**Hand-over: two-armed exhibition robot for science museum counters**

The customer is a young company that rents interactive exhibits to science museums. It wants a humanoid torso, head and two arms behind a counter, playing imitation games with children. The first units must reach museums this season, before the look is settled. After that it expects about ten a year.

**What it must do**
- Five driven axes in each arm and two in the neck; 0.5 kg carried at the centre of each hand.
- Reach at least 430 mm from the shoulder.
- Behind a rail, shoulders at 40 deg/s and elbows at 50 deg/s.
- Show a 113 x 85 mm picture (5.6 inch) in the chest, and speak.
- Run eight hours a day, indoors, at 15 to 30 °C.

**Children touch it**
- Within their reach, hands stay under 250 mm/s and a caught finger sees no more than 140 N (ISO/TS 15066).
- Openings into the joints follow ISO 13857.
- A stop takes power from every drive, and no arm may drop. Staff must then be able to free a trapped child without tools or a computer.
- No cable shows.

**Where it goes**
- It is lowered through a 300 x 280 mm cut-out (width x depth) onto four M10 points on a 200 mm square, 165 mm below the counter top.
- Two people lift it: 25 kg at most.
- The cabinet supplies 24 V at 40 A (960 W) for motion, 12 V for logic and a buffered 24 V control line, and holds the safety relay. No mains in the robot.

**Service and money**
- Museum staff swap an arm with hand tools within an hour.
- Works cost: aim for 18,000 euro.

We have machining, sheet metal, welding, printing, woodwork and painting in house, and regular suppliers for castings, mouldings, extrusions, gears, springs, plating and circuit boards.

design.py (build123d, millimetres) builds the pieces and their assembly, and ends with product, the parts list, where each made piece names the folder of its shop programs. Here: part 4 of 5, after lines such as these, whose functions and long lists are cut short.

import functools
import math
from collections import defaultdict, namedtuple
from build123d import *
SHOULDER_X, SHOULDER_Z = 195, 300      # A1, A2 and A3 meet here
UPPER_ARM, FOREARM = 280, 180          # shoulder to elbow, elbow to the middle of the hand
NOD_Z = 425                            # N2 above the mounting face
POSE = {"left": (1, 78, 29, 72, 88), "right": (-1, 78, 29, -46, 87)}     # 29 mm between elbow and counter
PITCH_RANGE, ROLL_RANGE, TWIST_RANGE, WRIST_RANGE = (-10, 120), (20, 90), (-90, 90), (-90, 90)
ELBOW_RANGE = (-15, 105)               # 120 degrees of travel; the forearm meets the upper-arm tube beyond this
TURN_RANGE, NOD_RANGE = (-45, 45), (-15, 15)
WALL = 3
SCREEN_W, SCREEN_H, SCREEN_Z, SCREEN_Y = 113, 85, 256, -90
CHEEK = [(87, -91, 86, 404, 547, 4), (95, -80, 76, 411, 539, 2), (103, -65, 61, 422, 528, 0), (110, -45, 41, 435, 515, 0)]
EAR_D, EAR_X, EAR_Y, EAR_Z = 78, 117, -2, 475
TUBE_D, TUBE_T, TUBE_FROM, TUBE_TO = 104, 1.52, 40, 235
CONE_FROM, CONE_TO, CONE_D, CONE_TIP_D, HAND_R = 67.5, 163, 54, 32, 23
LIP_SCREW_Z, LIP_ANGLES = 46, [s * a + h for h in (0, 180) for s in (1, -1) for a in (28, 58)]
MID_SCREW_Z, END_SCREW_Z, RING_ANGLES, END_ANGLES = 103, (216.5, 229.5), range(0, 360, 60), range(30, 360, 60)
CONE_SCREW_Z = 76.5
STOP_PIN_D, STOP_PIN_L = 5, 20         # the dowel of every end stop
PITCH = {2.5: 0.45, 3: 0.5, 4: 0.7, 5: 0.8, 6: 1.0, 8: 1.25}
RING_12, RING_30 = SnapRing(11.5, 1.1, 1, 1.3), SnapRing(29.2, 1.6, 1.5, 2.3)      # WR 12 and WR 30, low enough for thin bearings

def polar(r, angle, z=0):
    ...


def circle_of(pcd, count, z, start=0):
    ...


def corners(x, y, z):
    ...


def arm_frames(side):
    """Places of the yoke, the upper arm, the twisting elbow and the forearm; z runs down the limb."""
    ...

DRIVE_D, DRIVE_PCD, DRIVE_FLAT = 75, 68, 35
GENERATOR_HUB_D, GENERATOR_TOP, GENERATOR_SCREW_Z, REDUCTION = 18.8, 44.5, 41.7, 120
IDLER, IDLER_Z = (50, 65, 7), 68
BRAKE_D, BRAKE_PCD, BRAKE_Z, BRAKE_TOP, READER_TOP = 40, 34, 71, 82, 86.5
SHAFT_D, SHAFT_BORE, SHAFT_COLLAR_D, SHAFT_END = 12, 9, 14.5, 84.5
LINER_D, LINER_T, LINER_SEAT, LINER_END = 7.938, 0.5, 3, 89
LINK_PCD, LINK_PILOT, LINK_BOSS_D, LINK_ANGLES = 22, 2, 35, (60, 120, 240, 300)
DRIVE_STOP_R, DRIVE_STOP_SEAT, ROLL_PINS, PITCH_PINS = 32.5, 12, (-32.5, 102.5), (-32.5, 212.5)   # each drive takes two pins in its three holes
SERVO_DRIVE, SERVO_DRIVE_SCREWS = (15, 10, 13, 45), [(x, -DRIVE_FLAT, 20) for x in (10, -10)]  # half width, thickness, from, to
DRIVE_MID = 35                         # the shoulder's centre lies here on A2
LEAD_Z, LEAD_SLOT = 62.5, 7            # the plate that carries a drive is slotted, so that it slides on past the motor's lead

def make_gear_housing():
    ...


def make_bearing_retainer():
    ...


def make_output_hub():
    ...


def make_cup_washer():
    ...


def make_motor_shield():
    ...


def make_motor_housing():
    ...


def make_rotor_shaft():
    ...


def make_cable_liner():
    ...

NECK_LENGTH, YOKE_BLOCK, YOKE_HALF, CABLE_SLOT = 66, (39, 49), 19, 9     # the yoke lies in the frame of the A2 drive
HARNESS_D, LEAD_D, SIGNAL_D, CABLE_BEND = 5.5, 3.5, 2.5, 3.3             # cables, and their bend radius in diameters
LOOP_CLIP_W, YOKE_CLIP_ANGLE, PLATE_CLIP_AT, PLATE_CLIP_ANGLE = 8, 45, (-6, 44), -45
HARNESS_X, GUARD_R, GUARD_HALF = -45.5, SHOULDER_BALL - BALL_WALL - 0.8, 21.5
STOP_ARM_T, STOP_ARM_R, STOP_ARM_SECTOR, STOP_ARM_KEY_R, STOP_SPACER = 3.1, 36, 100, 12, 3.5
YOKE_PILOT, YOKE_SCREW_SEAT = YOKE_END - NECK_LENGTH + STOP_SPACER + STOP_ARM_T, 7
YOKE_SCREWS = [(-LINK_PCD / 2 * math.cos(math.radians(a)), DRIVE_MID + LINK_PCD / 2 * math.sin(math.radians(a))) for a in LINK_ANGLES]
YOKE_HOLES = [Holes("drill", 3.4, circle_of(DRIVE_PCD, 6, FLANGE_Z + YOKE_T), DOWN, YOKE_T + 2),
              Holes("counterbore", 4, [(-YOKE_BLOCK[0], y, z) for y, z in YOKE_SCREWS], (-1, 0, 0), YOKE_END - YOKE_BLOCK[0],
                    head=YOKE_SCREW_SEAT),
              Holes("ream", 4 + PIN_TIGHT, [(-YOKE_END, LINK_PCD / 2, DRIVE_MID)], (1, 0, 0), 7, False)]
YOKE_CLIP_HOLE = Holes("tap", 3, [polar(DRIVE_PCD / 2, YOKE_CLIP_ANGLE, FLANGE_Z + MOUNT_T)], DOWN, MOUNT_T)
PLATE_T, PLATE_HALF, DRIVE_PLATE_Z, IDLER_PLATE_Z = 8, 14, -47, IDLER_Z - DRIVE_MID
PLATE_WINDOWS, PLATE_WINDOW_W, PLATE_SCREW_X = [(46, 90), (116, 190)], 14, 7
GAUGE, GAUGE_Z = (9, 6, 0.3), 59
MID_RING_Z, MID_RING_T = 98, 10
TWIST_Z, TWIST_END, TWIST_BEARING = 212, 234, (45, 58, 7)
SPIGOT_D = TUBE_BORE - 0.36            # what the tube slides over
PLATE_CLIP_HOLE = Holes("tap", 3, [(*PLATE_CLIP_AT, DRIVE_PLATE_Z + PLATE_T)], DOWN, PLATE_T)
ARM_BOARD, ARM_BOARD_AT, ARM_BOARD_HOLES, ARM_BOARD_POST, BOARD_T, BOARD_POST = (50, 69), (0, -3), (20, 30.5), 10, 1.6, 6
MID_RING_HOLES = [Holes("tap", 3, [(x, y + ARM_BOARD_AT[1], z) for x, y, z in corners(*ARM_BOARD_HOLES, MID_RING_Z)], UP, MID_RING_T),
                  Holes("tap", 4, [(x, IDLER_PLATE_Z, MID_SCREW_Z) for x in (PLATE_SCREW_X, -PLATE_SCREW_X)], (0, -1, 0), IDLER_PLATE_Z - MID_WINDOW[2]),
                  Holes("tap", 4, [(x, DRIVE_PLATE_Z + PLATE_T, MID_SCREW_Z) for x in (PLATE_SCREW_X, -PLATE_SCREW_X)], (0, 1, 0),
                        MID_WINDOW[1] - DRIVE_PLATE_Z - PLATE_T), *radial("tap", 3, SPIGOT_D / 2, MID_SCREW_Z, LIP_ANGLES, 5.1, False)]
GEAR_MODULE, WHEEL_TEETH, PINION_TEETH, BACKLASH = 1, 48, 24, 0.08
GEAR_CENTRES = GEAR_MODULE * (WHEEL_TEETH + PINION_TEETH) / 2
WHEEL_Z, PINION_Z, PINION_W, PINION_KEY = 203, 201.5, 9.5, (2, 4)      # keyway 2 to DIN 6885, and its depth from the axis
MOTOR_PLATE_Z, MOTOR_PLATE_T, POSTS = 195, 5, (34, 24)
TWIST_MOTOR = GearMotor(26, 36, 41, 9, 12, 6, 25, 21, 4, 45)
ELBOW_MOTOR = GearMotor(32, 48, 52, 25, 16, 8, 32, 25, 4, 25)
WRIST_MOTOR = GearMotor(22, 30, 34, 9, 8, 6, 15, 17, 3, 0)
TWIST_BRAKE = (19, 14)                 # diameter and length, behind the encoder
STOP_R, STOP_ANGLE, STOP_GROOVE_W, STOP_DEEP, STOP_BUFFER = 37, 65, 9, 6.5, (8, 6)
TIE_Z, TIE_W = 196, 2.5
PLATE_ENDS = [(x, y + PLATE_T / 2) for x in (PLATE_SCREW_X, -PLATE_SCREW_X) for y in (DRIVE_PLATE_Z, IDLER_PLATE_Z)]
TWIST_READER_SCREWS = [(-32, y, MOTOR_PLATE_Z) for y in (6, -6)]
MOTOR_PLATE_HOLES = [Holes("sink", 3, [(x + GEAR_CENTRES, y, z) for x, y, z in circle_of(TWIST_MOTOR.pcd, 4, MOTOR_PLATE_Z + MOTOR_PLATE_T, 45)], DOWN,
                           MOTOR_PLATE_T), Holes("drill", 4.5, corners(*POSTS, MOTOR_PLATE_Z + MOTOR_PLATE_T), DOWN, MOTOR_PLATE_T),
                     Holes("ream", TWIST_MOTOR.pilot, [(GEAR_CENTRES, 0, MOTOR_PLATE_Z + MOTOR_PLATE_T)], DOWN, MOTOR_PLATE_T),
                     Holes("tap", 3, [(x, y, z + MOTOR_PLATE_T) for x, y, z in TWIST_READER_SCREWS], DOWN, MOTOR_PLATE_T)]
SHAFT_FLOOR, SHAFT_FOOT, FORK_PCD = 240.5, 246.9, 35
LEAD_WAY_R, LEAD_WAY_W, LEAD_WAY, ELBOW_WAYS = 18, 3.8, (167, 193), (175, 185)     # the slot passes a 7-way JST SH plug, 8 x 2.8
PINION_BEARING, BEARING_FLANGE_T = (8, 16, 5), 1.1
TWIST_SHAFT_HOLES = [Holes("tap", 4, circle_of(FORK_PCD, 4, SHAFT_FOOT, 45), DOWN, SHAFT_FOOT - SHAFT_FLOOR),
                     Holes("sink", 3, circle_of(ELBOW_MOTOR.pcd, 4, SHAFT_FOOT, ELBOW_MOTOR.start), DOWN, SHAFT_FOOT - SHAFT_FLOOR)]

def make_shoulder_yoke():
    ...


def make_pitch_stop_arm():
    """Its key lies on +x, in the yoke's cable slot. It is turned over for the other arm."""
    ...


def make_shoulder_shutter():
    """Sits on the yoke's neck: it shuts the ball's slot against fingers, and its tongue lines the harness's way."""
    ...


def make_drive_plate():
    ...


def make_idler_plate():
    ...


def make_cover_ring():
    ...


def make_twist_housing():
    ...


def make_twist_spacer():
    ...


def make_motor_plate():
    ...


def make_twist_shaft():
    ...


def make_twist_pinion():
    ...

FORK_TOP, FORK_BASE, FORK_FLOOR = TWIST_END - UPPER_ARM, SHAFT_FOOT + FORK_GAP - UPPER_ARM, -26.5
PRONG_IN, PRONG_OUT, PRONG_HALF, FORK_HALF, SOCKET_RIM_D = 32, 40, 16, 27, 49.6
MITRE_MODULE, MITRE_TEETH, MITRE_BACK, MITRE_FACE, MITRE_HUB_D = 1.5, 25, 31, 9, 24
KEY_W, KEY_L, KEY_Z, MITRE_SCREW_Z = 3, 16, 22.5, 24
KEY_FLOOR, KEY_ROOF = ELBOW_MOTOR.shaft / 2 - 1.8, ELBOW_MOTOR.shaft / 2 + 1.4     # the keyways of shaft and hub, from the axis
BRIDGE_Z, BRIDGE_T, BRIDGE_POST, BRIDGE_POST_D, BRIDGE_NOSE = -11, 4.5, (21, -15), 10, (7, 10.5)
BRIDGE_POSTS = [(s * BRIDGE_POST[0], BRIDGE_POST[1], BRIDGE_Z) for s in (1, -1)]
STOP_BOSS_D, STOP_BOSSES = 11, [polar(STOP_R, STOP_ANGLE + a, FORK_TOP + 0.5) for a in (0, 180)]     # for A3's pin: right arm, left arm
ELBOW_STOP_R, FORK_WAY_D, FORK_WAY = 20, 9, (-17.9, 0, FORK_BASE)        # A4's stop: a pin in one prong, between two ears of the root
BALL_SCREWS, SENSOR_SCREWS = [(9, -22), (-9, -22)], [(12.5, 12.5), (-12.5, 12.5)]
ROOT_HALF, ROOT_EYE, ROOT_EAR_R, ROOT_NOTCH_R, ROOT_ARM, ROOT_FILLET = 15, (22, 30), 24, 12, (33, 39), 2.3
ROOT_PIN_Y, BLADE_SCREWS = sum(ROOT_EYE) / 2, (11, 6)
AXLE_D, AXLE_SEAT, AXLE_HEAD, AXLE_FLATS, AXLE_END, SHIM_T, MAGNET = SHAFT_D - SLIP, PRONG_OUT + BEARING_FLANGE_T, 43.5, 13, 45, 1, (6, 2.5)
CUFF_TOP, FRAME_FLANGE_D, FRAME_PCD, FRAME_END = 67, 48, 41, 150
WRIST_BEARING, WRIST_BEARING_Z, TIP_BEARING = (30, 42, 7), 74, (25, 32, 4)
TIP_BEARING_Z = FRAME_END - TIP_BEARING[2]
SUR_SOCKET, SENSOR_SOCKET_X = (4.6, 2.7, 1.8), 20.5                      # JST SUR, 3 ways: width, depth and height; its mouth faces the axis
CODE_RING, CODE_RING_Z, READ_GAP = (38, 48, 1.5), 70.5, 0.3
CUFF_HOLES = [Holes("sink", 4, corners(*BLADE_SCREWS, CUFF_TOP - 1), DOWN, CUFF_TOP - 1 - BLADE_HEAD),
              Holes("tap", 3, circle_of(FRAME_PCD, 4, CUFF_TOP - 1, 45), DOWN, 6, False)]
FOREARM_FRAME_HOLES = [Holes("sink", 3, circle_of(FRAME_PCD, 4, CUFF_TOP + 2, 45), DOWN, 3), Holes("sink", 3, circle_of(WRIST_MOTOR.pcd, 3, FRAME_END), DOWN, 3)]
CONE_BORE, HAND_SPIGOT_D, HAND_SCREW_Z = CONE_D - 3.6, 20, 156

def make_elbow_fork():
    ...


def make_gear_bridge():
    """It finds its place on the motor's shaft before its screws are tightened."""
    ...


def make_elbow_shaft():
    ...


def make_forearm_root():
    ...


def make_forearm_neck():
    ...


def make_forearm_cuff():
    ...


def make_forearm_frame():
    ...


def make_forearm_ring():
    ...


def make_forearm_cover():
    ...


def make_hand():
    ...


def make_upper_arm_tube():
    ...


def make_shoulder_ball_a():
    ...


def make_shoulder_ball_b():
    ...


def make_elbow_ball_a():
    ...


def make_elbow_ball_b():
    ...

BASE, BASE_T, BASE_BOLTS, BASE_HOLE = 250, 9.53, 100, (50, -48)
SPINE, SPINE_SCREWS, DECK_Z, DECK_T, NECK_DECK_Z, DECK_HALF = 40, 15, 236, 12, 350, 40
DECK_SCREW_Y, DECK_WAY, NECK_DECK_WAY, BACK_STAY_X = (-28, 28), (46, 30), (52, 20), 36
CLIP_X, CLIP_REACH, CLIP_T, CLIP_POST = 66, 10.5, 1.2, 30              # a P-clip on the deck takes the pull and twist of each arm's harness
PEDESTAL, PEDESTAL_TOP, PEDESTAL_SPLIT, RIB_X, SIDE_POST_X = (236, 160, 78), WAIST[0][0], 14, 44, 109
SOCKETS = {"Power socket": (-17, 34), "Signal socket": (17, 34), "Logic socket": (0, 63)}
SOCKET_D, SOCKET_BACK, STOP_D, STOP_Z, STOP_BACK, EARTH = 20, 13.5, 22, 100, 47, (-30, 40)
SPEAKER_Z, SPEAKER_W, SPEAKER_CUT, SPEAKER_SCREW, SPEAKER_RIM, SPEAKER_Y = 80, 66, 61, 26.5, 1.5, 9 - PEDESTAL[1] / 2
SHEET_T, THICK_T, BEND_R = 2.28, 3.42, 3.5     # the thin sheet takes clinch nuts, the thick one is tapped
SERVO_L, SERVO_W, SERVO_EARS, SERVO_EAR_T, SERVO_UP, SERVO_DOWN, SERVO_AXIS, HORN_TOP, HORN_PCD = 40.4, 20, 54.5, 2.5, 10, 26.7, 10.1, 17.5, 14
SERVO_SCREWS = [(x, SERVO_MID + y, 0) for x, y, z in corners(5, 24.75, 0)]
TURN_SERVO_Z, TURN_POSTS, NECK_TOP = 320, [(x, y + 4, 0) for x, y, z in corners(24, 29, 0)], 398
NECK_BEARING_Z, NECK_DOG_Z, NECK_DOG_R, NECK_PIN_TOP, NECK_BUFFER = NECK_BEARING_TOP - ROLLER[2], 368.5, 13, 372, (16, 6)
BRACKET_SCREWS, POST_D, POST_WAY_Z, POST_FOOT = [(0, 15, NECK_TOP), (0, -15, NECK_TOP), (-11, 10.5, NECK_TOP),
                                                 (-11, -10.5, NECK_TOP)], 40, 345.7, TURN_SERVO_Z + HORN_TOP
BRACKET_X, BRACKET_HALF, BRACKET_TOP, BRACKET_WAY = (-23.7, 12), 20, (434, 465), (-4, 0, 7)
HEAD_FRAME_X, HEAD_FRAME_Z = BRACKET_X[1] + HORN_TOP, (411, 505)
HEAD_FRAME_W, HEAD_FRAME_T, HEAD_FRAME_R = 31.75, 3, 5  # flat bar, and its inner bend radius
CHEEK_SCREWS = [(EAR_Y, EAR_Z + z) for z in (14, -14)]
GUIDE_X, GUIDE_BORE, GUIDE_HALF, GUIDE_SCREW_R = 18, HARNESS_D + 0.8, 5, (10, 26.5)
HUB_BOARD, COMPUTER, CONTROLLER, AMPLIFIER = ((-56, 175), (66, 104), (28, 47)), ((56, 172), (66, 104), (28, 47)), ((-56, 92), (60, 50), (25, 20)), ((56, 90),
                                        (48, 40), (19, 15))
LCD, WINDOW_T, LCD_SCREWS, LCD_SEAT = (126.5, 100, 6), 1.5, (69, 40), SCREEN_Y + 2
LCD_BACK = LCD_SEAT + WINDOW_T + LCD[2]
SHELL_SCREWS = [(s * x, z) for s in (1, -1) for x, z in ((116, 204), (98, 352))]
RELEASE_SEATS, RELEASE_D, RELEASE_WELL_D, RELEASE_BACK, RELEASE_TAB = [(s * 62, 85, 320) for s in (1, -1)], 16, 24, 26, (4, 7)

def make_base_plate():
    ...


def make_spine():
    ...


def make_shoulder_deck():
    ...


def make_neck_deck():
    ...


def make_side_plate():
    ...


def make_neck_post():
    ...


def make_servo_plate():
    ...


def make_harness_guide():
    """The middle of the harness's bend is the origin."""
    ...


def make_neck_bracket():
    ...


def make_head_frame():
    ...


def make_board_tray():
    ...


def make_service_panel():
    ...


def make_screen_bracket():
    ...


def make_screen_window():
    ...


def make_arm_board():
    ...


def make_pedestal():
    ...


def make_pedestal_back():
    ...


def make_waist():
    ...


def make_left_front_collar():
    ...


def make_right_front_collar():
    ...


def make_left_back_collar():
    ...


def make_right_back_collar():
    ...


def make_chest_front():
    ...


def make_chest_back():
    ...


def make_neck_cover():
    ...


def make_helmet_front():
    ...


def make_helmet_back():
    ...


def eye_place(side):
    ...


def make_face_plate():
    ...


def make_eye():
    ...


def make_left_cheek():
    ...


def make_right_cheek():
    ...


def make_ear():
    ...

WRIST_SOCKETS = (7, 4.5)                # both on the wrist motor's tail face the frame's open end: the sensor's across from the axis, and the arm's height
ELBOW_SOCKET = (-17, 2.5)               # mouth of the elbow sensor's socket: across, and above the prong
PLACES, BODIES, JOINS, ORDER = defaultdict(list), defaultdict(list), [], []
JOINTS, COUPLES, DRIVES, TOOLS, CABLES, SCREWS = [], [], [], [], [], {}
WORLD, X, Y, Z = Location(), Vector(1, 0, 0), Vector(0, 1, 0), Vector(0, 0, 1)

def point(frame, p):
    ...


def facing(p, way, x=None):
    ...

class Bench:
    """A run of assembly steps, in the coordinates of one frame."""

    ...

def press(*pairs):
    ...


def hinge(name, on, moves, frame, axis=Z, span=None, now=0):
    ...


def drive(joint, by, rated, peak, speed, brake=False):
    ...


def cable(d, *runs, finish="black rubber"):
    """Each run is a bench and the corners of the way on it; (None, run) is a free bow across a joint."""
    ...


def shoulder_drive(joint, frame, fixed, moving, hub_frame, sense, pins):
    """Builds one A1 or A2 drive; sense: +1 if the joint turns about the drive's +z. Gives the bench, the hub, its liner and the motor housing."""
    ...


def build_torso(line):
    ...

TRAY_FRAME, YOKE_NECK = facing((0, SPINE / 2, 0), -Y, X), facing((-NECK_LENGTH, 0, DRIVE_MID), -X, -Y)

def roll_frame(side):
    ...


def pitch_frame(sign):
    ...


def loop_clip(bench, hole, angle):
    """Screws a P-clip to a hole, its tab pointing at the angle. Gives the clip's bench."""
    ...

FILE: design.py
def build_arm(line, side):
    sign, pitch, roll, twist, bend = POSE[side]
    yoke_frame, upper_frame, twist_frame, fore_frame = arm_frames(side)
    yoke, upper, elbow, fore, hand = (f"{side} {n}" for n in ("yoke", "upper arm", "elbow", "forearm", "hand"))
    a1, a2, a3, a4, a5 = (f"{side} {n}" for n in ("shoulder pitch", "shoulder roll", "arm twist", "elbow bend", "forearm twist"))
    hinge(a1, "torso", yoke, yoke_frame, -sign * X, PITCH_RANGE, pitch)
    hinge(a2, yoke, upper, yoke_frame, -Y, ROLL_RANGE, roll)
    hinge(a3, upper, elbow, twist_frame, sign * Z, TWIST_RANGE, twist)
    hinge(a4, elbow, fore, fore_frame, Y, ELBOW_RANGE, bend)
    hinge(a5, fore, hand, fore_frame, Z, WRIST_RANGE)

    # shoulder
    first = line.at(pitch_frame(sign), "torso")
    second = line.at(roll_frame(side), yoke)
    bracket = Bench(second.frame, yoke)
    bracket.put("Shoulder shutter", -X, 70, Pos(0, 0, DRIVE_MID), glue=bracket.put("Shoulder yoke"))
    pilot = bracket.at(second.frame * YOKE_NECK)
    pilot.put("Pitch stop arm", Z, 15, facing((0, 0, -STOP_SPACER - STOP_ARM_T * (sign < 0)), -sign * Z, X))
    pilot.put("Stop spacer", Z, 15, Pos(0, 0, -STOP_SPACER))
    second.fit(f"{side} yoke", bracket, X, 15)
    second.screws("Cap screw", 4, 30, [(-YOKE_BLOCK[0] - YOKE_SCREW_SEAT, y, z) for y, z in YOKE_SCREWS], X)
    plates = line.at(upper_frame * facing((0, 0, 0), Y, -X), upper)
    bench, hub, _, case = shoulder_drive(a2, second.frame, yoke, upper, plates.frame * Pos(0, 0, -DRIVE_MID), -1, ROLL_PINS)
    second.fit(f"{a2} drive", bench, -Z, 50)
    second.screws("Cap screw", 3, 25, YOKE_HOLES[0].at, Z)
    yoke_clip = loop_clip(second, YOKE_CLIP_HOLE, YOKE_CLIP_ANGLE + 180)
    inner, outer = second.bearing("Idler bearing", Pos(0, 0, IDLER_Z), yoke, upper, Z, 30)
    plates.put("Dowel 4x12", -Z, 15, Pos(-LINK_PCD / 2, 0, -DRIVE_MID - 4), press=hub)
    gauged = Bench(plates.frame, upper)
    plate = gauged.put("Drive plate")
    for s in (1, -1):
        gauged.put("Strain gauge", s * X, 5, facing((s * PLATE_HALF, GAUGE_Z, DRIVE_PLATE_Z + PLATE_T / 2), s * X, Y), glue=plate)
    plates.fit(f"{side} drive plate", gauged, -Z, 15)
    plates.screws("Cap screw", 4, 16, [polar(LINK_PCD / 2, a, DRIVE_PLATE_Z + 4.2) for a in LINK_ANGLES], -Z)
    plate_clip = loop_clip(plates, PLATE_CLIP_HOLE, PLATE_CLIP_ANGLE)
    press((inner, case), (outer, plates.put("Idler plate", Z, 30)))

    # upper arm
    arm = line.at(upper_frame, upper)
    bulkhead = Bench(upper_frame, upper)
    bulkhead.put("Cover ring")
    bulkhead.many("Spacer 10", MID_RING_HOLES[0].at, -Z)
    bulkhead.put("Arm board", -Z, 10, facing((*ARM_BOARD_AT, MID_RING_Z - ARM_BOARD_POST), -Z, X))
    bulkhead.screws("Button screw", 3, 20, [(x, y, z - ARM_BOARD_POST - BOARD_T) for x, y, z in MID_RING_HOLES[0].at], -Z)
    arm.fit(f"{side} cover ring", bulkhead, Z, 135)
    for y, way in ((DRIVE_PLATE_Z + 4.2, -Y), (IDLER_PLATE_Z + PLATE_T - 4.2, Y)):
        arm.screws("Cap screw", 4, 12, [(x, y, MID_SCREW_Z) for x in (PLATE_SCREW_X, -PLATE_SCREW_X)], way)

    pinion_body, mitre_body = f"{side} twist pinion", f"{side} elbow pinion"
    elbow_frame = twist_frame * Pos(0, 0, UPPER_ARM)
    unit = Bench(upper_frame, upper)
    housing = unit.put("Twist housing")
    unit.put("Pinion bush", -Z, 15, Pos(GEAR_CENTRES, 0, TWIST_Z), press=housing)
    races = [unit.bearing("Twist bearing", Pos(0, 0, TWIST_Z), elbow, upper, -Z)]
    unit.put("Twist spacer", Z, 20, Pos(0, 0, TWIST_Z + TWIST_BEARING[2]), elbow)
    races.append(unit.bearing("Twist bearing", Pos(0, 0, TWIST_END - TWIST_BEARING[2]), elbow, upper, Z))
    spindle = Bench(twist_frame, elbow)
    shaft = spindle.put("Twist shaft")
    heel = spindle.bearing("Pinion bearing", facing((0, 0, SHAFT_FOOT + BEARING_FLANGE_T), -Z), mitre_body, elbow, Z)
    in_mesh = Rot(0, 0, bend - 90)
    elbow_motor = [spindle.copy("Elbow gear motor", Pos(0, 0, SHAFT_FLOOR)), spindle.copy("Elbow motor shaft", in_mesh * Pos(0, 0, SHAFT_FLOOR), mitre_body)]
    spindle.step(elbow_motor, -Z, 70)
    spindle.screws("Countersunk screw", 3, 12, TWIST_SHAFT_HOLES[1].at, Z)
    spindle.put("Twist sensor ring", -Z, 100, Pos(0, 0, PINION_Z), glue=shaft)
    spindle.tie("Cable tie", Pos(0, 0, TIE_Z), elbow_motor[0])
    unit.fit(f"{side} twist shaft", spindle, -Z, 60)
    press(*[(r[0], shaft) for r in races], *[(r[1], housing) for r in races])
    head = Bench(upper_frame, upper)
    head.put("Motor plate")
    pinion_frame = Pos(GEAR_CENTRES, 0, 0) * Rot(0, 0, 180 / PINION_TEETH - sign * (twist - 90) * WHEEL_TEETH / PINION_TEETH)
    twist_motor = [head.copy("Twist gear motor", Pos(GEAR_CENTRES, 0, MOTOR_PLATE_Z)),
                   head.copy("Twist motor shaft", pinion_frame * Pos(0, 0, MOTOR_PLATE_Z), pinion_body)]
    head.step(twist_motor, -Z, 20)
    head.screws("Countersunk screw", 3, 10, MOTOR_PLATE_HOLES[0].at, Z)
    pinion = head.put("Twist pinion", Z, 15, pinion_frame * Pos(0, 0, PINION_Z), pinion_body, glue=twist_motor[1])
    head.put("Twist sensor", -Z, 15)
    head.screws("Button screw", 3, 8, [(x, y, z - 4) for x, y, z in TWIST_READER_SCREWS], -Z)
    unit.many("Spacer 12", corners(*POSTS, TWIST_Z), -Z)
    unit.fit(f"{side} twist motor", head, -Z, 105)
    unit.screws("Cap screw", 4, 25, corners(*POSTS, MOTOR_PLATE_Z), -Z)
    arm.fit(f"{side} twist unit", unit, Z, 110)
    arm.screws("Cap screw", 4, 16, [(x, y, TWIST_END - 14) for x, y in PLATE_ENDS], Z)
    hinge(pinion_body, upper, pinion_body, upper_frame * pinion_frame * Pos(0, 0, PINION_Z), sign * Z)
    COUPLES.append({"follows": pinion_body, "drive": a3, "ratio": -WHEEL_TEETH / PINION_TEETH, "between": [pinion, shaft]})
    drive(a3, twist_motor, 6, 9, 60, True)  # 3.4 N m x 2 x 0.95 = 6.5; the current limit sets the peak, as on A4 and A5; the brake holds 6, the load is 1.6

    for piece, way in (("Shoulder ball A", Y), ("Shoulder ball B", -Y)):
        half = Bench(upper_frame, upper)
        shell = half.put(piece)
        for a in LIP_ANGLES:
            if Vector(polar(1, a)).dot(way) > 0:
                half.many("Insert M3", [polar(SPIGOT_D / 2 - 0.1, a, LIP_SCREW_Z)], polar(1, a), 6, glue=shell)
        arm.fit(f"{side} {piece.lower()}", half, way, 65)
    arm.put("Upper arm tube", Z, 230)
    arm.round_screws("Button screw", 3, 6, TUBE_D / 2, [LIP_SCREW_Z, MID_SCREW_Z], LIP_ANGLES)
    arm.round_screws("Button screw", 3, 6, TUBE_D / 2, END_SCREW_Z, END_ANGLES)

    # elbow
    joint, limb = line.at(elbow_frame, elbow), line.at(fore_frame, fore)
    mitre = line.at(elbow_frame * in_mesh, mitre_body)
    mitre.put("Pinion shim", Z, 30, Pos(0, 0, -MITRE_BACK - SHIM_T))
    mitre.put("Parallel key", X, 10, facing((KEY_FLOOR, 0, -KEY_Z), X, Z))
    prongs = Bench(elbow_frame, elbow)
    fork = prongs.put("Elbow fork")
    pin = prongs.put("Dowel 5x20", -Z, 20, Pos(STOP_BOSSES[sign > 0]) * Pos(0, 0, -STOP_DEEP), press=fork)
    prongs.put("Stop buffer", -Z, 10, facing(STOP_BOSSES[sign > 0], -Z), glue=pin)
    prongs.many("Dowel 5x20", [(0, -ROOT_EYE[0], -ELBOW_STOP_R)], -Y, press=fork)
    races = [prongs.bearing("Elbow bearing", facing((0, s * AXLE_SEAT, 0), -s * Y), fore, elbow, s * Y, 10) for s in (1, -1)]
    joint.fit(f"{side} fork", prongs, Z, 45)
    joint.screws("Cap screw", 4, 12, circle_of(FORK_PCD, 4, FORK_FLOOR, 45), Z)
    joint.many("Fork sleeve", [FORK_WAY], Z, 10, glue=fork)
    driver = mitre.put("Motor mitre gear", Z, 50, facing((0, 0, 0), -Z, Y), glue=elbow_motor[1])
    mitre.round_screws("Set screw", 4, 6, KEY_FLOOR + KEY_W + 6, [-MITRE_SCREW_Z], [0])
    span = Bench(elbow_frame, elbow)
    bridge = span.put("Gear bridge")
    nose = span.bearing("Pinion bearing", Pos(0, 0, BRIDGE_Z - BEARING_FLANGE_T), mitre_body, elbow, -Z)
    joint.fit(f"{side} gear bridge", span, Z, 30)
    joint.screws("Cap screw", 4, 12, [(x, y, z + BRIDGE_T) for x, y, z in BRIDGE_POSTS], Z)
    clevis = Bench(fore_frame, fore)
    root, blade = clevis.put("Forearm root"), clevis.put("Forearm neck", Z, 10)
    clevis.screws("Cap screw", 4, 12, corners(*BLADE_SCREWS, ROOT_ARM[0]), -Z)
    follower = clevis.copy("Shaft mitre gear", facing((0, 0, 0), Y, -X))
    clevis.path([follower], (-Y, 12), (-Z, 45))
    limb.fit(f"{side} forearm root", clevis, -X, 50)
    limb.put("Root sleeve", Z, 40, Pos(0, 0, ROOT_ARM[0] - 1.5), glue=blade)
    axle = Bench(fore_frame * facing((0, 0, 0), Y, X), fore)
    elbow_shaft = axle.put("Elbow shaft")
    axle.put("Sensor magnet", -Z, 5, Pos(0, 0, -AXLE_HEAD), glue=elbow_shaft)
    limb.fit(f"{side} elbow shaft", axle, -Y, 90)
    limb.put("Shim", Y, 10, facing((0, AXLE_SEAT, 0), Y))
    limb.put("Snap ring 12", Y, 10, facing((0, AXLE_SEAT + SHIM_T, 0), Y), snap=elbow_shaft)
    pin = limb.put("Spring pin", -X, 35, facing((-ROOT_HALF, ROOT_PIN_Y, 0), -X, -Y))  # its slot lies in the line of the load: 0.75 kN at the peak, of 11.2
    press((pin, root), (pin, follower), (pin, elbow_shaft))
    press((heel[1], shaft), (nose[1], bridge), *[(r[1], fork) for r in races])
    joint.put("Elbow sensor", -Y, 10, facing((0, -PRONG_OUT, 0), -Y, X))
    joint.screws("Button screw", 3, 8, [(x, -PRONG_OUT - 2, z) for x, z in SENSOR_SCREWS], -Y)
    for piece, s in (("Elbow ball A", 1), ("Elbow ball B", -1)):
        joint.put(piece, s * Y, 60)
        joint.screws("Button screw", 3, 8, [(x, s * (PRONG_OUT + 3), z) for x, z in BALL_SCREWS], s * Y)
    hinge(mitre_body, elbow, mitre_body, elbow_frame * Pos(0, 0, -KEY_Z), Z)
    COUPLES.append({"follows": mitre_body, "drive": a4, "ratio": 1, "between": [driver, follower]})
    drive(a4, elbow_motor, 6, 9, 60, True)  # the brake holds 7.5, the load is 1.6

    # forearm and hand
    limb.put("Forearm cuff", Z, 15)
    limb.screws("Countersunk screw", 4, 10, CUFF_HOLES[0].at, Z)
    core = Bench(fore_frame, fore)
    frame = core.put("Forearm frame")
    wrist_motor = core.unit([("Wrist gear motor", fore), ("Wrist motor shaft", hand)], -Z, 105, Pos(0, 0, FRAME_END - 3))
    core.screws("Countersunk screw", 3, 8, FOREARM_FRAME_HOLES[1].at, Z)
    core.put("Wrist sensor", Z, 100, glue=frame)
    limb.fit(f"{side} forearm frame", core, Z, 10)
    limb.screws("Countersunk screw", 3, 8, FOREARM_FRAME_HOLES[0].at, Z)
    runner = Bench(fore_frame, hand)
    carrier = runner.put("Forearm ring")
    inner, outer = runner.bearing("Ring bearing", Pos(0, 0, WRIST_BEARING_Z), fore, hand, Z)
    runner.put("Wrist sensor ring", -Z, 10, Pos(0, 0, CODE_RING_Z), glue=carrier)
    limb.fit(f"{side} forearm ring", runner, Z, 100)
    limb.put("Snap ring 30", Z, 90, Pos(0, 0, WRIST_BEARING_Z + WRIST_BEARING[2]), snap=frame)
    press((inner, frame), (outer, carrier), (limb.bearing("Tip bearing", Pos(0, 0, TIP_BEARING_Z), fore, hand, Z)[0], frame))
    tip = line.at(fore_frame, hand)
    tip.put("Forearm cover", Z, 100)
    tip.round_screws("Button screw", 3, 5, CONE_D / 2, [CONE_SCREW_Z], RING_ANGLES)
    ball = tip.put("Hand", Z, 15)
    tip.round_screws("Set screw", 4, 12, WRIST_MOTOR.shaft / 2 - 0.5 + 12, [HAND_SCREW_Z], [180])
    drive(a5, wrist_motor, 1, 1.5, 90)
    TOOLS.append({"on": ball, "at": point(fore_frame, (0, 0, FOREARM)), "payload_kg": 0.5})
    wire_arm(side, line.at(WORLD, "torso"), first, second, arm, line.at(twist_frame, elbow), joint, limb, yoke_clip, plate_clip)


def build_head(line, post):
    neck, head = line.at(WORLD, "neck"), line.at(WORLD, "head")
    neck.put("Neck cover", Z, 25, glue=post)
    fork = Bench(WORLD, "neck")
    bracket = fork.put("Neck bracket")
    fork.many("Clinch nut M4", [(BRACKET_X[0] + THICK_T, 0, NOD_Z)], X, 5, press=bracket)
    fork.many("Cable sleeve", [(*BRACKET_WAY[:2], NECK_TOP - 1)], Z, 10, glue=bracket)
    neck.fit("neck bracket", fork, Z, 10)
    neck.screws("Button screw", 3, 8, [(x, y, z + THICK_T) for x, y, z in BRACKET_SCREWS], Z)
    nod = neck.at(facing((BRACKET_X[1], 0, NOD_Z), X, Y))
    servo = nod.unit([("Bus servo", "neck"), ("Servo horn", "head")], Z, 35)
    nod.screws("Button screw", 3, 6, [(x, y, SERVO_EAR_T) for x, y, z in SERVO_SCREWS], Z)
    outside = HEAD_FRAME_X + HEAD_FRAME_T
    neck.many("Washer M4", [(BRACKET_X[0], 0, NOD_Z)], -X)
    neck.many("Pivot spacer", [(BRACKET_X[0] - 0.8, 0, NOD_Z)], -X)
    hoop = Bench(WORLD, "head")
    frame = hoop.put("Head frame")
    for s in (1, -1):
        hoop.many("Clinch nut M4", [(s * HEAD_FRAME_X, y, z) for y, z in CHEEK_SCREWS], -s * X, 5, press=frame)
    head.fit("head frame", hoop, Z, 65)
    head.at(nod.frame).screws("Button screw", 3, 6, circle_of(HORN_PCD, 4, HORN_TOP + HEAD_FRAME_T, 45), Z)
    _, outer = line.bearing("Pivot bearing", facing((-outside - 1, 0, NOD_Z), X), "neck", "head", -X)
    press((outer, frame))
    neck.many("Pivot shim", [(-outside - 1, 0, NOD_Z)], -X)  # keeps the screw's head off the outer ring
    neck.screws("Button screw", 4, 16, [(-outside - 1.5, 0, NOD_Z)], -X)
    hinge("head nod", "neck", "head", Pos(0, 0, NOD_Z), X, NOD_RANGE)
    drive("head nod", servo, 2, 2.5, 45)

    mask = Bench(WORLD, "head")
    plate = mask.put("Face plate")
    for s in (1, -1):
        mask.at(eye_place(s)).put("Eye", Z, 10, glue=plate)
    band = Bench(WORLD, "head")
    helmet = band.put("Helmet front")
    band.fit("face", mask, Y, 125)
    JOINS.append([plate, helmet, "glue"])
    band.put("Helmet back", Y, 15, glue=helmet)
    head.fit("helmet", band, Z, 120)
    for piece, s in (("Left cheek", 1), ("Right cheek", -1)):
        cheek = head.put(piece, s * X, 65)
        head.screws("Cap screw", 4, 10, [(s * (outside + 4), y, z) for y, z in CHEEK_SCREWS], s * X)
        head.put("Ear", s * X, 10, facing((s * CHEEK[-1][0], EAR_Y, EAR_Z), s * X), glue=cheek)  # removable tape, peeled to reach the cheek's screws


def close_chest(line):
    front = Bench(WORLD, "torso")
    back = Bench(WORLD, "torso")
    shell, cover = front.put("Chest front"), back.put("Chest back")
    for side, way in (("Left", X), ("Right", -X)):
        front.put(f"{side} front collar", way, 10, glue=shell)
        back.put(f"{side} back collar", way, 10, glue=cover)
    bosses = [(x, LCD_BACK, SCREEN_Z + z) for x, z, _ in corners(*LCD_SCREWS, 0)]
    front.many("Insert M3", bosses, Y, glue=shell)
    front.many("Insert M4", [(x, 0, z) for x, z in SHELL_SCREWS], Y, glue=shell)
    for piece, y in (("Screen window", LCD_SEAT), ("Screen", LCD_SEAT + WINDOW_T), ("Screen bracket", LCD_BACK)):
        front.put(piece, Y, 90, facing((0, y, SCREEN_Z), Y, X))
    front.screws("Button screw", 3, 6, [(x, y + SHEET_T, z) for x, y, z in bosses], Y)
    for x, y, z in RELEASE_SEATS:
        back.put("Release button", Y, 50, facing((x, y, z), Y, X))
        back.many("Release nut", [(x, y - WALL, z)], -Y, 35)
    line.fit("chest front", front, -Y, 110)
    line.fit("chest back", back, Y, 110)
    line.screws("Cap screw", 4, 10, [(x, 4, z) for x, z in SHELL_SCREWS] + [(x, DECK_HALF + 4, DECK_Z + DECK_T / 2) for x in (BACK_STAY_X, -BACK_STAY_X)], Y)


# ---------------------------------------------------------------- cable ways
DRIVE_PLUG = (SERVO_DRIVE[0] + 2, -DRIVE_FLAT - 5.5, DRIVE_MID)
# middles of the plugs on the arm board, and on the hub board
ARM_PLUGS = {"harness": (0, 27.5), "bus": (-10, 30), "gauges": (10.5, 30), "twist motor": (19, -3), "twist sensor": (19, 12), "elbow motor": (-19, 13),
             "elbow sensor": (-19, -4), "wrist": (-19, -17.3)}
HUB_PLUGS = {"right pitch": (25.5, 30), "right arm": (10.3, 34), "left arm": (-10.3, 34), "left pitch": (-25.5, 30), "24 V": (13, -17), "12 V": (-3.2, -41),
             "right pitch bus": (19.6, 47), "right arm bus": (10.3, 47), "left arm bus": (-10.3, 47), "left pitch bus": (-19.6, 47), "buttons": (0, 47),
             "release": (28.5, 39), "controller": (-16, -41), "neck": (-6, -22), "computer": (-28, -10), "amplifier": (-28, -22), "screen": (-18, -12)}
# a harness has two AWG 16 cores for its Mega-Fit or JST VH plug, and three AWG 26 for a JST PH plug beside it: the RS-485 pair and the brake release
TAIL_D = 1.8
POWER_D, POWER_PITCH, POWER_MOUTH = 5, 10.9, 14        # 6 mm2 silicone wire; the XT90's pins, and its mouth from its middle
PLUG_PEG_D, PLUG_PEGS = 3, (6.17, 2.3)                 # a Mega-Fit header's two pegs, from its middle


def wire_drive(bench):
    """Motor, encoder and brake leads to the servo drive on the housing."""
    top = SERVO_DRIVE[3]
    cable(3, (bench, (0, -23.4, LEAD_Z), (0, -43, LEAD_Z), (0, -43, top)))
    cable(2, (bench, (-3, -18, READER_TOP + 1), (-3, -21, READER_TOP + 1), (-3, -36.8, 77.8), (-3.3, -43.5, 64), (-3.3, -43.5, top)))
    cable(1.5, (bench, (3, -19.8, 80), (3, -35.6, 78.6), (3.1, -43.5, 64), (3.1, -43.5, top)))


def hub_plug(name, y, shift=0):
    return (HUB_BOARD[0][0] - HUB_PLUGS[name][0] + shift, y, HUB_BOARD[0][1] + HUB_PLUGS[name][1])


HUB_FACE = SPINE / 2 + SHEET_T + BOARD_POST + BOARD_T


def wire_arm(side, torso, first, second, arm, twist, joint, limb, yoke_clip, plate_clip):
    sign, (x, y, z) = POSE[side][0], DRIVE_PLUG
    wire_drive(first)
    wire_drive(second)
    from_hub = lambda name, back: (hub_plug(f"{side} {name}", HUB_FACE + 11), hub_plug(f"{side} {name}", back))
    drive_x, drive_z = sign * (SHOULDER_X - NECK_LENGTH - z), SHOULDER_Z + y
    across = [(drive_x, 54, 212)] if sign > 0 else []
    cable(HARNESS_D, (torso, *from_hub("pitch", 63), *across, (drive_x, 54, drive_z), (drive_x, x, drive_z)))
    # the arm's harness is fed through A1 from the chest, ferrules first, and these go into the drive's spring-cage plug
    clip_y = DECK_HALF + CLIP_POST + CLIP_T + HARNESS_D / 2
    start, bend = from_hub("arm", clip_y)
    rise = [(sign * CLIP_X, clip_y, height) for height in ([bend[2], 258] if sign > 0 else [258])]
    cable(HARNESS_D, (torso, start, bend, *rise, (sign * GUIDE_X, 50, SHOULDER_Z), (sign * GUIDE_X, 0, SHOULDER_Z)), (first, (0, 0, LINER_END - 5)),
          (second, (-NECK_LENGTH - 6, 0, z), (HARNESS_X, 0, z), (HARNESS_X, -27, z), (-31, y, z), (-x, y, z)))
    plug = lambda name, out=0: (ARM_PLUGS[name][0] + math.copysign(out, ARM_PLUGS[name][0]), ARM_BOARD_AT[1] - ARM_PLUGS[name][1],
                                MID_RING_Z - ARM_BOARD_POST - BOARD_T - 3)
    hx, hy, hz = plug("harness")
    through = lambda clip, *along: (clip, *[(0, v, CLIP_T + HARNESS_D / 2) for v in along])
    cable(HARNESS_D, (second, (x, y, z), (28, y, z), (50, -8, 48)), through(yoke_clip, 14, 0, -17), (second, polar(44, 110, 65)), (None, (second, polar(50, 123, 13))),
          through(plate_clip, -13, 0, 7.5), (arm, (hx, hy, hz - 16.5), (hx, hy, hz - 8)))
    (bx, by, _), (gx, gy, _) = plug("bus"), plug("gauges")
    cable(TAIL_D, (arm, (hx - HARNESS_D / 2, hy, hz - 12), (bx, by, hz - 12), (bx, by, hz - 3)))
    for name in (f"{side} pitch", f"{side} arm"):
        cable(TAIL_D, (torso, hub_plug(name, HUB_FACE + 17), hub_plug(f"{name} bus", HUB_FACE + 15), hub_plug(f"{name} bus", HUB_FACE + 6)))
    for s in (1, -1):
        edge, middle = s * (PLATE_HALF + GAUGE[2]), DRIVE_PLATE_Z + PLATE_T / 2
        cable(1, (arm, (edge, middle, GAUGE_Z + 3), (edge + 4 * s, middle, GAUGE_Z + 3), (edge + 4 * s, gy - 2.5, GAUGE_Z + 5), (gx + 2 * s, gy - 1, hz - 13),
                  (gx + 2 * s, gy, hz - 3)))

    window = lambda name, y: (plug(name, 6), plug(name, 19), (math.copysign(37.2, ARM_PLUGS[name][0]), y, MID_RING_Z + MID_RING_T + 1))
    cable(LEAD_D, (arm, plug("twist motor", 6), plug("twist motor", 18), (GEAR_CENTRES + 2, 0, MOTOR_PLATE_Z - sum(TWIST_MOTOR[1:4]) - TWIST_BRAKE[1])))
    cable(SIGNAL_D, (arm, *window("twist sensor", -16), (28, -24, 128), (-12, -35, 160), (-30, -14, 175), (-30, -2, 178), (-30, 0, MOTOR_PLATE_Z - 4)))

    # three leads hang in a loose quarter turn round the elbow motor, toward the middle of the twist's sweep, and are tied to its gearbox
    def service_loop(name, y, r, angle):
        middle, hole = angle - 90 * sign, angle + sign * (POSE[side][3] - 90)
        return ((arm, *window(name, y), polar(r + 5, 180 - 35 * sign, 119), polar(r, middle, 123)), (None, (arm, polar(38, (middle + hole) / 2, 158))),
                (twist, polar(18.1, angle, 190)))

    down = lambda angle: (twist, polar(LEAD_WAY_R, angle, SHAFT_FLOOR))
    cable(LEAD_D, *service_loop("elbow motor", -12, 21, 165), (twist, polar(17.8, 165, 200)))
    # the two leads that go on through the elbow end in JST SH plugs, which pass every hole on the way; the slit sleeves go in after them
    socket, tail = (ELBOW_SOCKET[0], -PRONG_OUT - ELBOW_SOCKET[1], 0), FRAME_END - 3 - sum(WRIST_MOTOR[1:4])
    cable(SIGNAL_D, *service_loop("elbow sensor", 0, 23, ELBOW_WAYS[1]), down(ELBOW_WAYS[1]),
          (joint, polar(LEAD_WAY_R, ELBOW_WAYS[1], -27), (-30, -6, -14), (-36, -28, -2), (-27, socket[1], 0), socket))
    cable(SIGNAL_D, *service_loop("wrist", 3, 24, ELBOW_WAYS[0]), down(ELBOW_WAYS[0]),
          (joint, polar(LEAD_WAY_R, ELBOW_WAYS[0], -28), (-25, 4, -16.5), (-22, 0, 8)), (None, (joint, (-4, 0, 24))), (limb, (0, 0, 24), (0, 0, tail - WRIST_SOCKETS[1])))
    way_z = CUFF_TOP + 2 - SUR_SOCKET[2] / 2
    cable(0.9, (limb, (WRIST_SOCKETS[0], 0, tail - SUR_SOCKET[1]), (WRIST_SOCKETS[0], 0, way_z), (SENSOR_SOCKET_X, 0, way_z)))


def wire_torso(torso):
    neck, back, plugged = torso.at(WORLD, "neck"), PEDESTAL[1] / 2 - SOCKET_BACK, HUB_FACE + 9
    (power, z), (signal, _), (logic, logic_z) = SOCKETS.values()
    for k, colour in ((1, "red rubber"), (-1, "black rubber")):
        x, _, top = hub_plug("24 V", 0, POWER_PITCH / 2 * k)
        cable(POWER_D, (torso, (power, back, z + 3 * k), (power, 46, z + 3 * k), (x, 44, 66 + 5 * k), (x, 44, 108), (x, HUB_FACE + 5.5, 124),
                        (x, HUB_FACE + 5.5, top - POWER_MOUTH)), finish=colour)
    cable(LEAD_D, (torso, (logic - 2, back, logic_z + 2), (logic - 2, 52, logic_z + 2), (-50, 55, 100), hub_plug("12 V", 55), hub_plug("12 V", plugged)))
    cable(SIGNAL_D, (torso, (logic - 4, back, logic_z - 1), (logic - 4, 56, logic_z - 1), (-58, 58, 96), (-78, 52, 140), (-93, 47, 196),
                     hub_plug("release", 47), hub_plug("release", HUB_FACE + 6)))
    for k, (x, y, height) in zip((1, -1), RELEASE_SEATS):  # they hang in a bight, so that the chest's back comes off far enough to unplug them
        tab, low = y - RELEASE_BACK - RELEASE_TAB[1] + 2, -80 + 2 * k
        over = [(x, tab, height + 1.4), (x, tab, height + 16), (low, tab, height + 16)] if x > 0 else [(x, tab, height - 1.4), (x, tab, height - 16)]
        cable(SIGNAL_D, (torso, *over, (low, tab, 290), (low, 72, 266), (low, 58, 232), hub_plug("buttons", 52, 2 * k), hub_plug("buttons", HUB_FACE + 6, 2 * k)))
    cable(SIGNAL_D, (torso, (logic, back, logic_z - 4), (logic, EARTH[1], logic_z - 4), (logic, EARTH[1], BASE_T + 2.5),
                     (EARTH[0] + 18.3, EARTH[1], BASE_T + 2.5)), finish="green rubber")
    cable(LEAD_D, (torso, hub_plug("controller", plugged + 2), hub_plug("controller", 54), (-36, 51, 102), (-36, 38.3, 102)))
    cable(SIGNAL_D, (torso, hub_plug("computer", plugged), hub_plug("computer", 50), (0, 50, 165), (10, 36, 165), (23, 36, 165)))
    cable(SIGNAL_D, (torso, hub_plug("amplifier", plugged), hub_plug("amplifier", 50), (44, 50, 116), (44, 49, 94), (44, 36.3, 94)))
    screen = LCD_SEAT + WINDOW_T + LCD[2] + 9
    cable(SIGNAL_D, (torso, hub_plug("screen", plugged), hub_plug("screen", 58), (-102, 56, 165), (-100, -30, 170), (-25, -52, 240), (-25, screen, 240)))
    cable(4, (torso, (89, 34, 175), (104, 34, 175), (100, -30, 175), (25, -50, 240), (25, screen, 240)))                      # video
    cable(LEAD_D, (torso, (23, 32, 140), (-8, 32, 140), (-14, 30, 112), (-14, 30, 88), (-26, 30, 88)))                  # computer to controller
    cable(SIGNAL_D, (torso, (68, 30, 129), (68, 30, 101)))                                                                    # sound
    cable(SIGNAL_D, (torso, (56, 30, 79), (56, 30, 40), (36, -46, 40), (0, -46, 40), (0, -46, SPEAKER_Z - 22.5)))
    cable(LEAD_D, (torso, (6, 42, STOP_Z - 19), (6, 42, 66), (signal - 3, 46, z), (signal - 3, back, z)))
    cable(4, (torso, (signal + 3, back, z), (signal + 3, 46, z), (27, 34, 100), (27, 34, 129)))                               # network
    cable(LEAD_D, (torso, hub_plug("neck", plugged), hub_plug("neck", 66), (-6, 56, 186), (-4, 46, 240), (0, 46, 300), (0, SERVO_L - SERVO_AXIS, 300)))
    cable(SIGNAL_D, (torso, (0, -SERVO_AXIS, 300), (0, -36, 300)), (None, (torso, (0, -70, POST_WAY_Z))),
          (neck, (0, -17, POST_WAY_Z), (0, 0, POST_WAY_Z + 0.4), (*BRACKET_WAY[:2], NECK_TOP - 10), (*BRACKET_WAY[:2], NOD_Z - SERVO_AXIS)))


robot = Bench(WORLD, "torso", ORDER)
neck_post = build_torso(robot)
for arm_side in POSE:
    build_arm(robot, arm_side)
close_chest(robot)
build_head(robot, neck_post)
wire_torso(robot)

# ---------------------------------------------------------------- parts list
WHITE, BLACK, DARK, ALU, STEEL = "#e8e5da paint", "#0d0d0f paint", "#2b2724 paint", "aluminium 6061-T6", "alloy steel 42CrMo4"


def made(piece, material, finish):
    return {piece: {"folder": piece.lower().replace(" ", "_"), "material": material, "finish": finish}}


def bought(piece, name, grams=None, finish="steel", threads=(), material=None):
    extra = {"grams": grams, "finish": finish, "material": material or "steel"} if grams else {}
    return {piece: {"bought": name, **extra, **({"threads": list(threads)} if threads else {})}}


def thread(d, start, end, male=False, pitch=None):
    return {"male": male, "d": d, "pitch": pitch or PITCH[d], "from": list(start), "to": list(end)}


def rings(piece, name, inner=None, outer=None):
    return bought(f"{piece} inner ring", name, inner, material="bearing steel") | bought(f"{piece} outer ring", name, outer, material="bearing steel")


def gear_motor(piece, m, name, grams):
    holes = [thread(3, p, (p[0], p[1], -7)) for p in circle_of(m.pcd, m.count, 0, m.start)]
    return bought(f"{piece} gear motor", name, grams, "grey steel", holes) | bought(f"{piece} motor shaft", name,
                                        round(0.0062 * m.shaft ** 2 * (m.reach + 8), 1))


REDUCER, MOTOR = "strain wave reducer, cup component set 17, 120 to 1, 24 N m, rebored 12", "frameless torque motor 50 x 8, bore 26, 0.25 N m, peak 0.7 N m"

BRAKE, SERVO = "spring-applied brake 0.32 N m, 24 V, bore 12, 40 x 11", "brushless bus servo, standard size, steel gears, 24 V, RS-485, 2 N m, stall 6 N m"
STOP = "emergency stop button 22 mm, 40 mm head, two opening contacts"
PIECES = {}
for entry in [
    *[made(p, ALU, "aluminium") for p in ("Gear housing", "Bearing retainer", "Motor shield", "Motor housing", "Shoulder yoke", "Drive plate", "Idler plate",
                                          "Cover ring", "Twist housing", "Twist spacer", "Motor plate", "Elbow fork", "Gear bridge", "Forearm frame",
                                          "Forearm ring", "Shoulder deck", "Neck deck", "Side plate", "Neck post")],
    *[made(p, STEEL, "blackened steel") for p in ("Output hub", "Rotor shaft", "Twist shaft", "Twist pinion")],
    made("Forearm root", "aluminium 7075-T6", "aluminium"), made("Elbow shaft", "stainless steel 303", "stainless steel"),
    made("Pitch stop arm", "structural steel S355", "blackened steel"),
    *[made(p, "aluminium 5052-H32", "aluminium") for p in ("Servo plate", "Neck bracket", "Head frame", "Board tray", "Screen bracket")],
    made("Service panel", "aluminium 5052-H32", BLACK), made("Cup washer", "steel C45", "blackened steel"),
              made("Cable liner", "stainless steel 304", "stainless steel"), made("Base plate", "mild steel S235", "black paint"),
              made("Spine", "aluminium 6063-T6", "aluminium"),
    made("Upper arm tube", "aluminium 5052-H32", "aluminium"), made("Forearm cover", ALU, "chrome"), made("Hand", ALU, "chrome"),
              made("Forearm cuff", ALU, DARK),
    *[made(p, "resin", DARK) for p in ("Shoulder ball A", "Shoulder ball B", "Shoulder shutter", "Elbow ball A", "Elbow ball B")],
    *[made(p, "resin", WHITE) for p in ("Chest front", "Chest back", "Left front collar", "Right front collar", "Left back collar", "Right back collar")],
              made("Waist", "PETG", WHITE),
    *[made(p, "resin", BLACK) for p in ("Pedestal", "Pedestal back", "Helmet front", "Helmet back")],
    *[made(p, "resin", WHITE) for p in ("Left cheek", "Right cheek", "Face plate", "Neck cover")], made("Ear", "resin", BLACK), made("Eye", "resin", BLACK),
    made("Screen window", "acrylic", "clear"), made("Arm board", "FR4", "green"), made("Hub board", "FR4", "green"),
    made("Forearm neck", "stainless steel 17-4 PH, aged H900", "stainless steel"), made("Harness guide", "resin", "grey plastic"),
    bought("Circular spline", REDUCER, 75, "grey steel"), bought("Flexspline", REDUCER, 30),
    bought("Wave generator", REDUCER, 45, threads=[thread(3, polar(GENERATOR_HUB_D / 2, a, GENERATOR_SCREW_Z), polar(SHAFT_D / 2, a, GENERATOR_SCREW_Z))
                                                   for a in (0, 90)]),
    bought("Motor stator", MOTOR, 83, "copper"), bought("Motor rotor", MOTOR, 32, "nickel"), bought("Brake body", BRAKE, 65, "zinc steel"),
              bought("Brake disc", BRAKE, 6, "blackened steel"),
    bought("Encoder reader", "dual absolute magnetic encoder reader 40, 17 bit", 5, "green plastic", material="FR4"),
              bought("Motor encoder ring", "magnetic code ring 22, bore 12", 3, "blackened steel"),
    bought("Output encoder ring", "magnetic code ring 20, bore 8", 3, "blackened steel"),
              bought("Servo drive", "brushless servo drive 24 V 10 A, RS-485, brake output with release input", 22, "black plastic", material="aluminium"),
    rings("Crossed roller", "crossed roller bearing 30 x 55 x 10, sealed, 8.36 kN", 45, 75), rings("Rotor bearing", "ball bearing 6801-2RS, 12 x 21 x 5", 2, 4),
              rings("Idler bearing", "ball bearing 6810-2RS, 50 x 65 x 7", 22, 30),
    rings("Twist bearing", "ball bearing 6809-2RS, 45 x 58 x 7", 17, 23), rings("Ring bearing", "ball bearing 6806-2RS, 30 x 42 x 7", 10, 15),
    rings("Elbow bearing", "flanged ball bearing F6801, 12 x 21 x 5", 2, 5), rings("Pivot bearing", "flanged ball bearing F684, 4 x 9 x 4", 0.3, 0.8),
    rings("Pinion bearing", "flanged ball bearing F688, 8 x 16 x 5", 1.2, 3), rings("Tip bearing", "ball bearing 6705-2RS, 25 x 32 x 4", 3, 4),
    bought("Pinion bush", "wrapped composite bush 6 x 8 x 8", 1.2), bought("Liner bush", "wrapped composite bush 7.94 x 9.53 x 9.5", 1.5),
    bought("Wave washer", "wave spring washer for bearing 6801, 20.6 x 17.5 x 0.25, 20 N", 0.18, "oiled spring steel", material="spring steel"),
    *[bought(f"Snap ring {d}", f"shaft snap ring WR {d}, groove {size.groove} x {size.wide}", grams, "oiled spring steel", material="spring steel")
      for d, size, grams in ((12, RING_12, 0.4), (30, RING_30, 2.5))],
    bought("Pinion shim", "bearing spacer ring 8 x 10 x 1", 0.2), bought("Stop spacer", "bearing spacer ring 30 x 35 x 3.5", 7),
    bought("Generator spacer", "bearing spacer ring 12 x 14.5 x 1.5", 0.6), bought("Parallel key", "parallel key DIN6885 A 3 x 3 x 16, steel C45", 1.08),
    gear_motor("Twist", TWIST_MOTOR, "planetary gear motor 26 mm, 24 V 20 W, 100 to 1, 3.4 N m, long shaft, encoder, holding brake 0.03 N m", 265),
    gear_motor("Elbow", ELBOW_MOTOR, "planetary gear motor 32 mm, 24 V 30 W, 125 to 1, 6.5 N m, long keyed shaft, encoder, holding brake 0.06 N m", 480),
    gear_motor("Wrist", WRIST_MOTOR, "planetary gear motor 22 mm, 24 V 10 W, 100 to 1, 1 N m, encoder", 135),
    bought("Motor mitre gear", "mitre gear, module 1.5, 25 teeth, hardened, bore 8, keyway 3, tapped M4", 75, "blackened steel",
           [thread(4, (0, MITRE_HUB_D / 2, MITRE_SCREW_Z), (0, ELBOW_MOTOR.shaft / 2, MITRE_SCREW_Z))]),
    bought("Shaft mitre gear", "mitre gear, module 1.5, 25 teeth, hardened, bore 12, hub 24 g6", 66, "blackened steel"),
    bought("Twist sensor ring", "magnetic code ring 45, bore 40", 3, "blackened steel"),
              bought("Twist sensor", "absolute magnetic read head, 5 V, PWM", 4, "black plastic", material="PBT"),
    bought("Wrist sensor ring", "magnetic code ring 48, bore 38", 6, "blackened steel"),
              bought("Wrist sensor", "absolute magnetic read head on a board, 5 V, PWM", 0.5, "green plastic", material="FR4"),
    bought("Elbow sensor", "absolute magnetic angle sensor 28, 5 V, PWM", 5, "black plastic", material="PBT"),
    bought("Strain gauge", "encapsulated foil strain gauge 1000 ohm for aluminium, 3 mm grid, with leads", 0.02, "#b8742a plastic", material="PET"),
    bought("Sensor magnet", "diametrally magnetised disc magnet 6 x 2.5", 0.5, "nickel"),
    bought("Bus servo", SERVO, 78, "black plastic", material="aluminium"),
    bought("Servo horn", SERVO, 4, "aluminium", [thread(3, p, (p[0], p[1], HORN_TOP - 4)) for p in circle_of(HORN_PCD, 4, HORN_TOP, 45)], "aluminium"),
    bought("Screen", "colour LCD module 5.6 inch, HDMI, 12 V 3 W", 170, "#1688e0 plastic", material="glass"),
              bought("Speaker", "loudspeaker 66 x 66, four holes, 8 ohm 5 W", 200, "black plastic"),
    bought("Computer", "fanless single-board computer in a case, 12 V 8 W", 150, "dark grey paint", material="aluminium"),
    bought("Motion controller", "motion controller with RS-485 and 24 V inputs, 12 V 2 W", 45, "black plastic", material="ABS"),
              bought("Amplifier", "audio amplifier module 12 V 5 W", 25, "black plastic", material="ABS"),
    *[bought(piece, f"round panel socket M20, {pins} pins of {amps} A", 19, "nickel", [thread(SOCKET_D, (0, 0, 0), (0, 0, 13), True, 1)], "zinc")
      for piece, (pins, amps) in zip(SOCKETS, ((4, 25), (8, 5), (5, 10)))],
    bought("Socket nut", "panel nut M20 x 1", 2.4, "nickel", [thread(SOCKET_D, (0, 0, 0), (0, 0, 2), pitch=1)], "brass"),
    bought("Stop button", STOP, 28, "red plastic", [thread(STOP_D, (0, 0, -0.5), (0, 0, -13), True, 1.5)], "PA6"),
              bought("Stop contacts", STOP, 28, "grey plastic", material="PA6"),
    bought("Stop button ring", "fixing ring M22 x 1.5", 2, "grey plastic", [thread(STOP_D, (0, 0, 0), (0, 0, 6), pitch=1.5)], "PA6"),
    bought("Release button", "panel push button 16 mm, momentary, flush, 3 A", 16, "stainless steel", [thread(RELEASE_D, (0, 0, 0), (0, 0, -15), True, 1)]),
    bought("Release nut", "panel nut M16 x 1", 2.4, "nickel", [thread(RELEASE_D, (0, 0, 0), (0, 0, 3), pitch=1)], "brass"),
    bought("Earth terminal", "crimp ring terminal M4, 1.5 to 2.5 mm2", 0.8, "tin", material="copper"),
    *[bought(piece, f"polyurethane sleeve {d} x {STOP_PIN_D} x {length}", grams, "black rubber", material="TPU")
      for piece, (d, length), grams in (("Stop buffer", STOP_BUFFER, 0.2), ("Neck buffer", NECK_BUFFER, 1.3))],
    bought("Cable clip", "nylon P-clip for a 5.5 mm cable, M4", 0.6, "black plastic", material="PA6"),
              bought("Loop clip", "nylon P-clip for a 5.5 mm cable, 8 wide, M3", 0.5, "black plastic", material="PA6"),
              bought("Cable tie", "nylon cable tie, 2.5 wide", 0.4, "black plastic", material="PA6"),
    *[bought(f"Clinch nut M{d}", f"CLINCH M{d}") for d in (3, 4)], bought("Washer M4", "ISO7089 M4"),
              bought("Pivot shim", "bearing spacer ring 4.1 x 5.5 x 0.5", 0.05),
    bought("Slot nut", "slot nut 8, M5", 9, "zinc steel", [thread(5, (0, 0, -3), (0, 0, 3.8))]), bought("Shim", "bearing spacer ring 12 x 14.5 x 1", 0.4),
    *[bought(f"Spacer {n}", f"aluminium spacer sleeve M{d} x {n}", round(0.09 * n, 1), "aluminium", material="aluminium") for d,
      n in ((3, 6), (3, 10), (4, 12), (4, 30))],
    bought("Pivot spacer", "spacer sleeve 4.1 x 5.5 x 5", 0.4), bought("Cable bush", "nylon snap-in cable bush for a 12 mm hole", 0.3, "black plastic",
                  material="PA6"),
    bought("Mouth bush", "flanged plastic bush 6 x 7 x 6, flange 11 x 0.5", 0.1, "dark grey plastic", material="PA6"),
    *[bought(f"{piece} sleeve", f"slit nylon cable sleeve {size}", grams, "white plastic", material="PA6")
      for piece, size, grams in (("Cable", "7 x 6 x 6", 0.07), ("Fork", "9 x 8 x 6", 0.09), ("Root", "3.2 x 2.5 x 35", 0.1))],
    *[bought(f"Insert M{d}", f"knurled brass insert for bonding, M{d} x {n}", 0.06 * n - 0.04, "brass", [thread(d, (0, 0, 0), (0, 0, -n))], "brass") for d,
      n in ((3, 4), (4, 6))],
    *[bought(f"Dowel {d}x{n}", f"hardened dowel pin {d} m6 x {n}, steel, ISO 8734", round(0.0062 * d * d * n, 1), "ground steel",
             material="hardened steel, 60 HRC") for d, n in ((4, 12), (STOP_PIN_D, STOP_PIN_L))],
    bought("Spring pin", "slotted spring pin ISO 8752 4 x 30, heavy duty, 11.24 kN", 1.77, "oiled spring steel", material="spring steel"),
              *[bought(piece, name) for piece, name in SCREWS.items()],
]:
    PIECES |= entry
PIECES["Button screw M3x6"]["finish"] = PIECES["Button screw M3x5"]["finish"] = PIECES["Button screw M3x8"]["finish"] = "blackened steel"
PIECES["Wave washer"]["flexible"] = PIECES["Snap ring 12"]["flexible"] = PIECES["Snap ring 30"]["flexible"] = True


def copies(piece, shape):
    return [place * shape for place in PLACES[piece]]


if __name__ == "__main__":
    assembly = Compound(children=[
        *copies("Gear housing", make_gear_housing()),  # Gear housing
        *copies("Bearing retainer", make_bearing_retainer()),  # Bearing retainer
        *copies("Motor shield", make_motor_shield()),  # Motor shield
        *copies("Motor housing", make_motor_housing()),  # Motor housing
        *copies("Shoulder yoke", make_shoulder_yoke()),  # Shoulder yoke
        *copies("Pitch stop arm", make_pitch_stop_arm()),  # Pitch stop arm
        *copies("Drive plate", make_drive_plate()),  # Drive plate
        *copies("Idler plate", make_idler_plate()),  # Idler plate
        *copies("Cover ring", make_cover_ring()),  # Cover ring
        *copies("Twist housing", make_twist_housing()),  # Twist housing
        *copies("Twist spacer", make_twist_spacer()),  # Twist spacer
        *copies("Motor plate", make_motor_plate()),  # Motor plate
        *copies("Elbow fork", make_elbow_fork()),  # Elbow fork
        *copies("Gear bridge", make_gear_bridge()),  # Gear bridge
        *copies("Forearm root", make_forearm_root()),  # Forearm root
        *copies("Forearm neck", make_forearm_neck()),  # Forearm neck
        *copies("Forearm frame", make_forearm_frame()),  # Forearm frame
        *copies("Forearm ring", make_forearm_ring()),  # Forearm ring
        *copies("Shoulder deck", make_shoulder_deck()),  # Shoulder deck
        *copies("Neck deck", make_neck_deck()),  # Neck deck
        *copies("Side plate", make_side_plate()),  # Side plate
        *copies("Neck post", make_neck_post()),  # Neck post
        *copies("Output hub", make_output_hub()),  # Output hub
        *copies("Rotor shaft", make_rotor_shaft()),  # Rotor shaft
        *copies("Twist shaft", make_twist_shaft()),  # Twist shaft
        *copies("Twist pinion", make_twist_pinion()),  # Twist pinion
        *copies("Elbow shaft", make_elbow_shaft()),  # Elbow shaft
        *copies("Servo plate", make_servo_plate()),  # Servo plate
        *copies("Neck bracket", make_neck_bracket()),  # Neck bracket
        *copies("Head frame", make_head_frame()),  # Head frame
        *copies("Board tray", make_board_tray()),  # Board tray
        *copies("Screen bracket", make_screen_bracket()),  # Screen bracket
        *copies("Service panel", make_service_panel()),  # Service panel
        *copies("Cup washer", make_cup_washer()),  # Cup washer
        *copies("Cable liner", make_cable_liner()),  # Cable liner
        *copies("Base plate", make_base_plate()),  # Base plate
        *copies("Spine", make_spine()),  # Spine
        *copies("Upper arm tube", make_upper_arm_tube()),  # Upper arm tube
        *copies("Forearm cover", make_forearm_cover()),  # Forearm cover
        *copies("Hand", make_hand()),  # Hand
        *copies("Forearm cuff", make_forearm_cuff()),  # Forearm cuff
        *copies("Shoulder ball A", make_shoulder_ball_a()),  # Shoulder ball A
        *copies("Shoulder ball B", make_shoulder_ball_b()),  # Shoulder ball B
        *copies("Shoulder shutter", make_shoulder_shutter()),  # Shoulder shutter
        *copies("Elbow ball A", make_elbow_ball_a()),  # Elbow ball A
        *copies("Elbow ball B", make_elbow_ball_b()),  # Elbow ball B
        *copies("Chest front", make_chest_front()),  # Chest front
        *copies("Chest back", make_chest_back()),  # Chest back
        *copies("Left front collar", make_left_front_collar()),  # Left front collar
        *copies("Right front collar", make_right_front_collar()),  # Right front collar
        *copies("Left back collar", make_left_back_collar()),  # Left back collar
        *copies("Right back collar", make_right_back_collar()),  # Right back collar
        *copies("Waist", make_waist()),  # Waist
        *copies("Pedestal", make_pedestal()),  # Pedestal
        *copies("Pedestal back", make_pedestal_back()),  # Pedestal back
        *copies("Helmet front", make_helmet_front()),  # Helmet front
        *copies("Helmet back", make_helmet_back()),  # Helmet back
        *copies("Left cheek", make_left_cheek()),  # Left cheek
        *copies("Right cheek", make_right_cheek()),  # Right cheek
        *copies("Face plate", make_face_plate()),  # Face plate
        *copies("Neck cover", make_neck_cover()),  # Neck cover
        *copies("Ear", make_ear()),  # Ear
        *copies("Eye", make_eye()),  # Eye
        *copies("Harness guide", make_harness_guide()),  # Harness guide
        *copies("Screen window", make_screen_window()),  # Screen window
        *copies("Arm board", make_arm_board()),  # Arm board
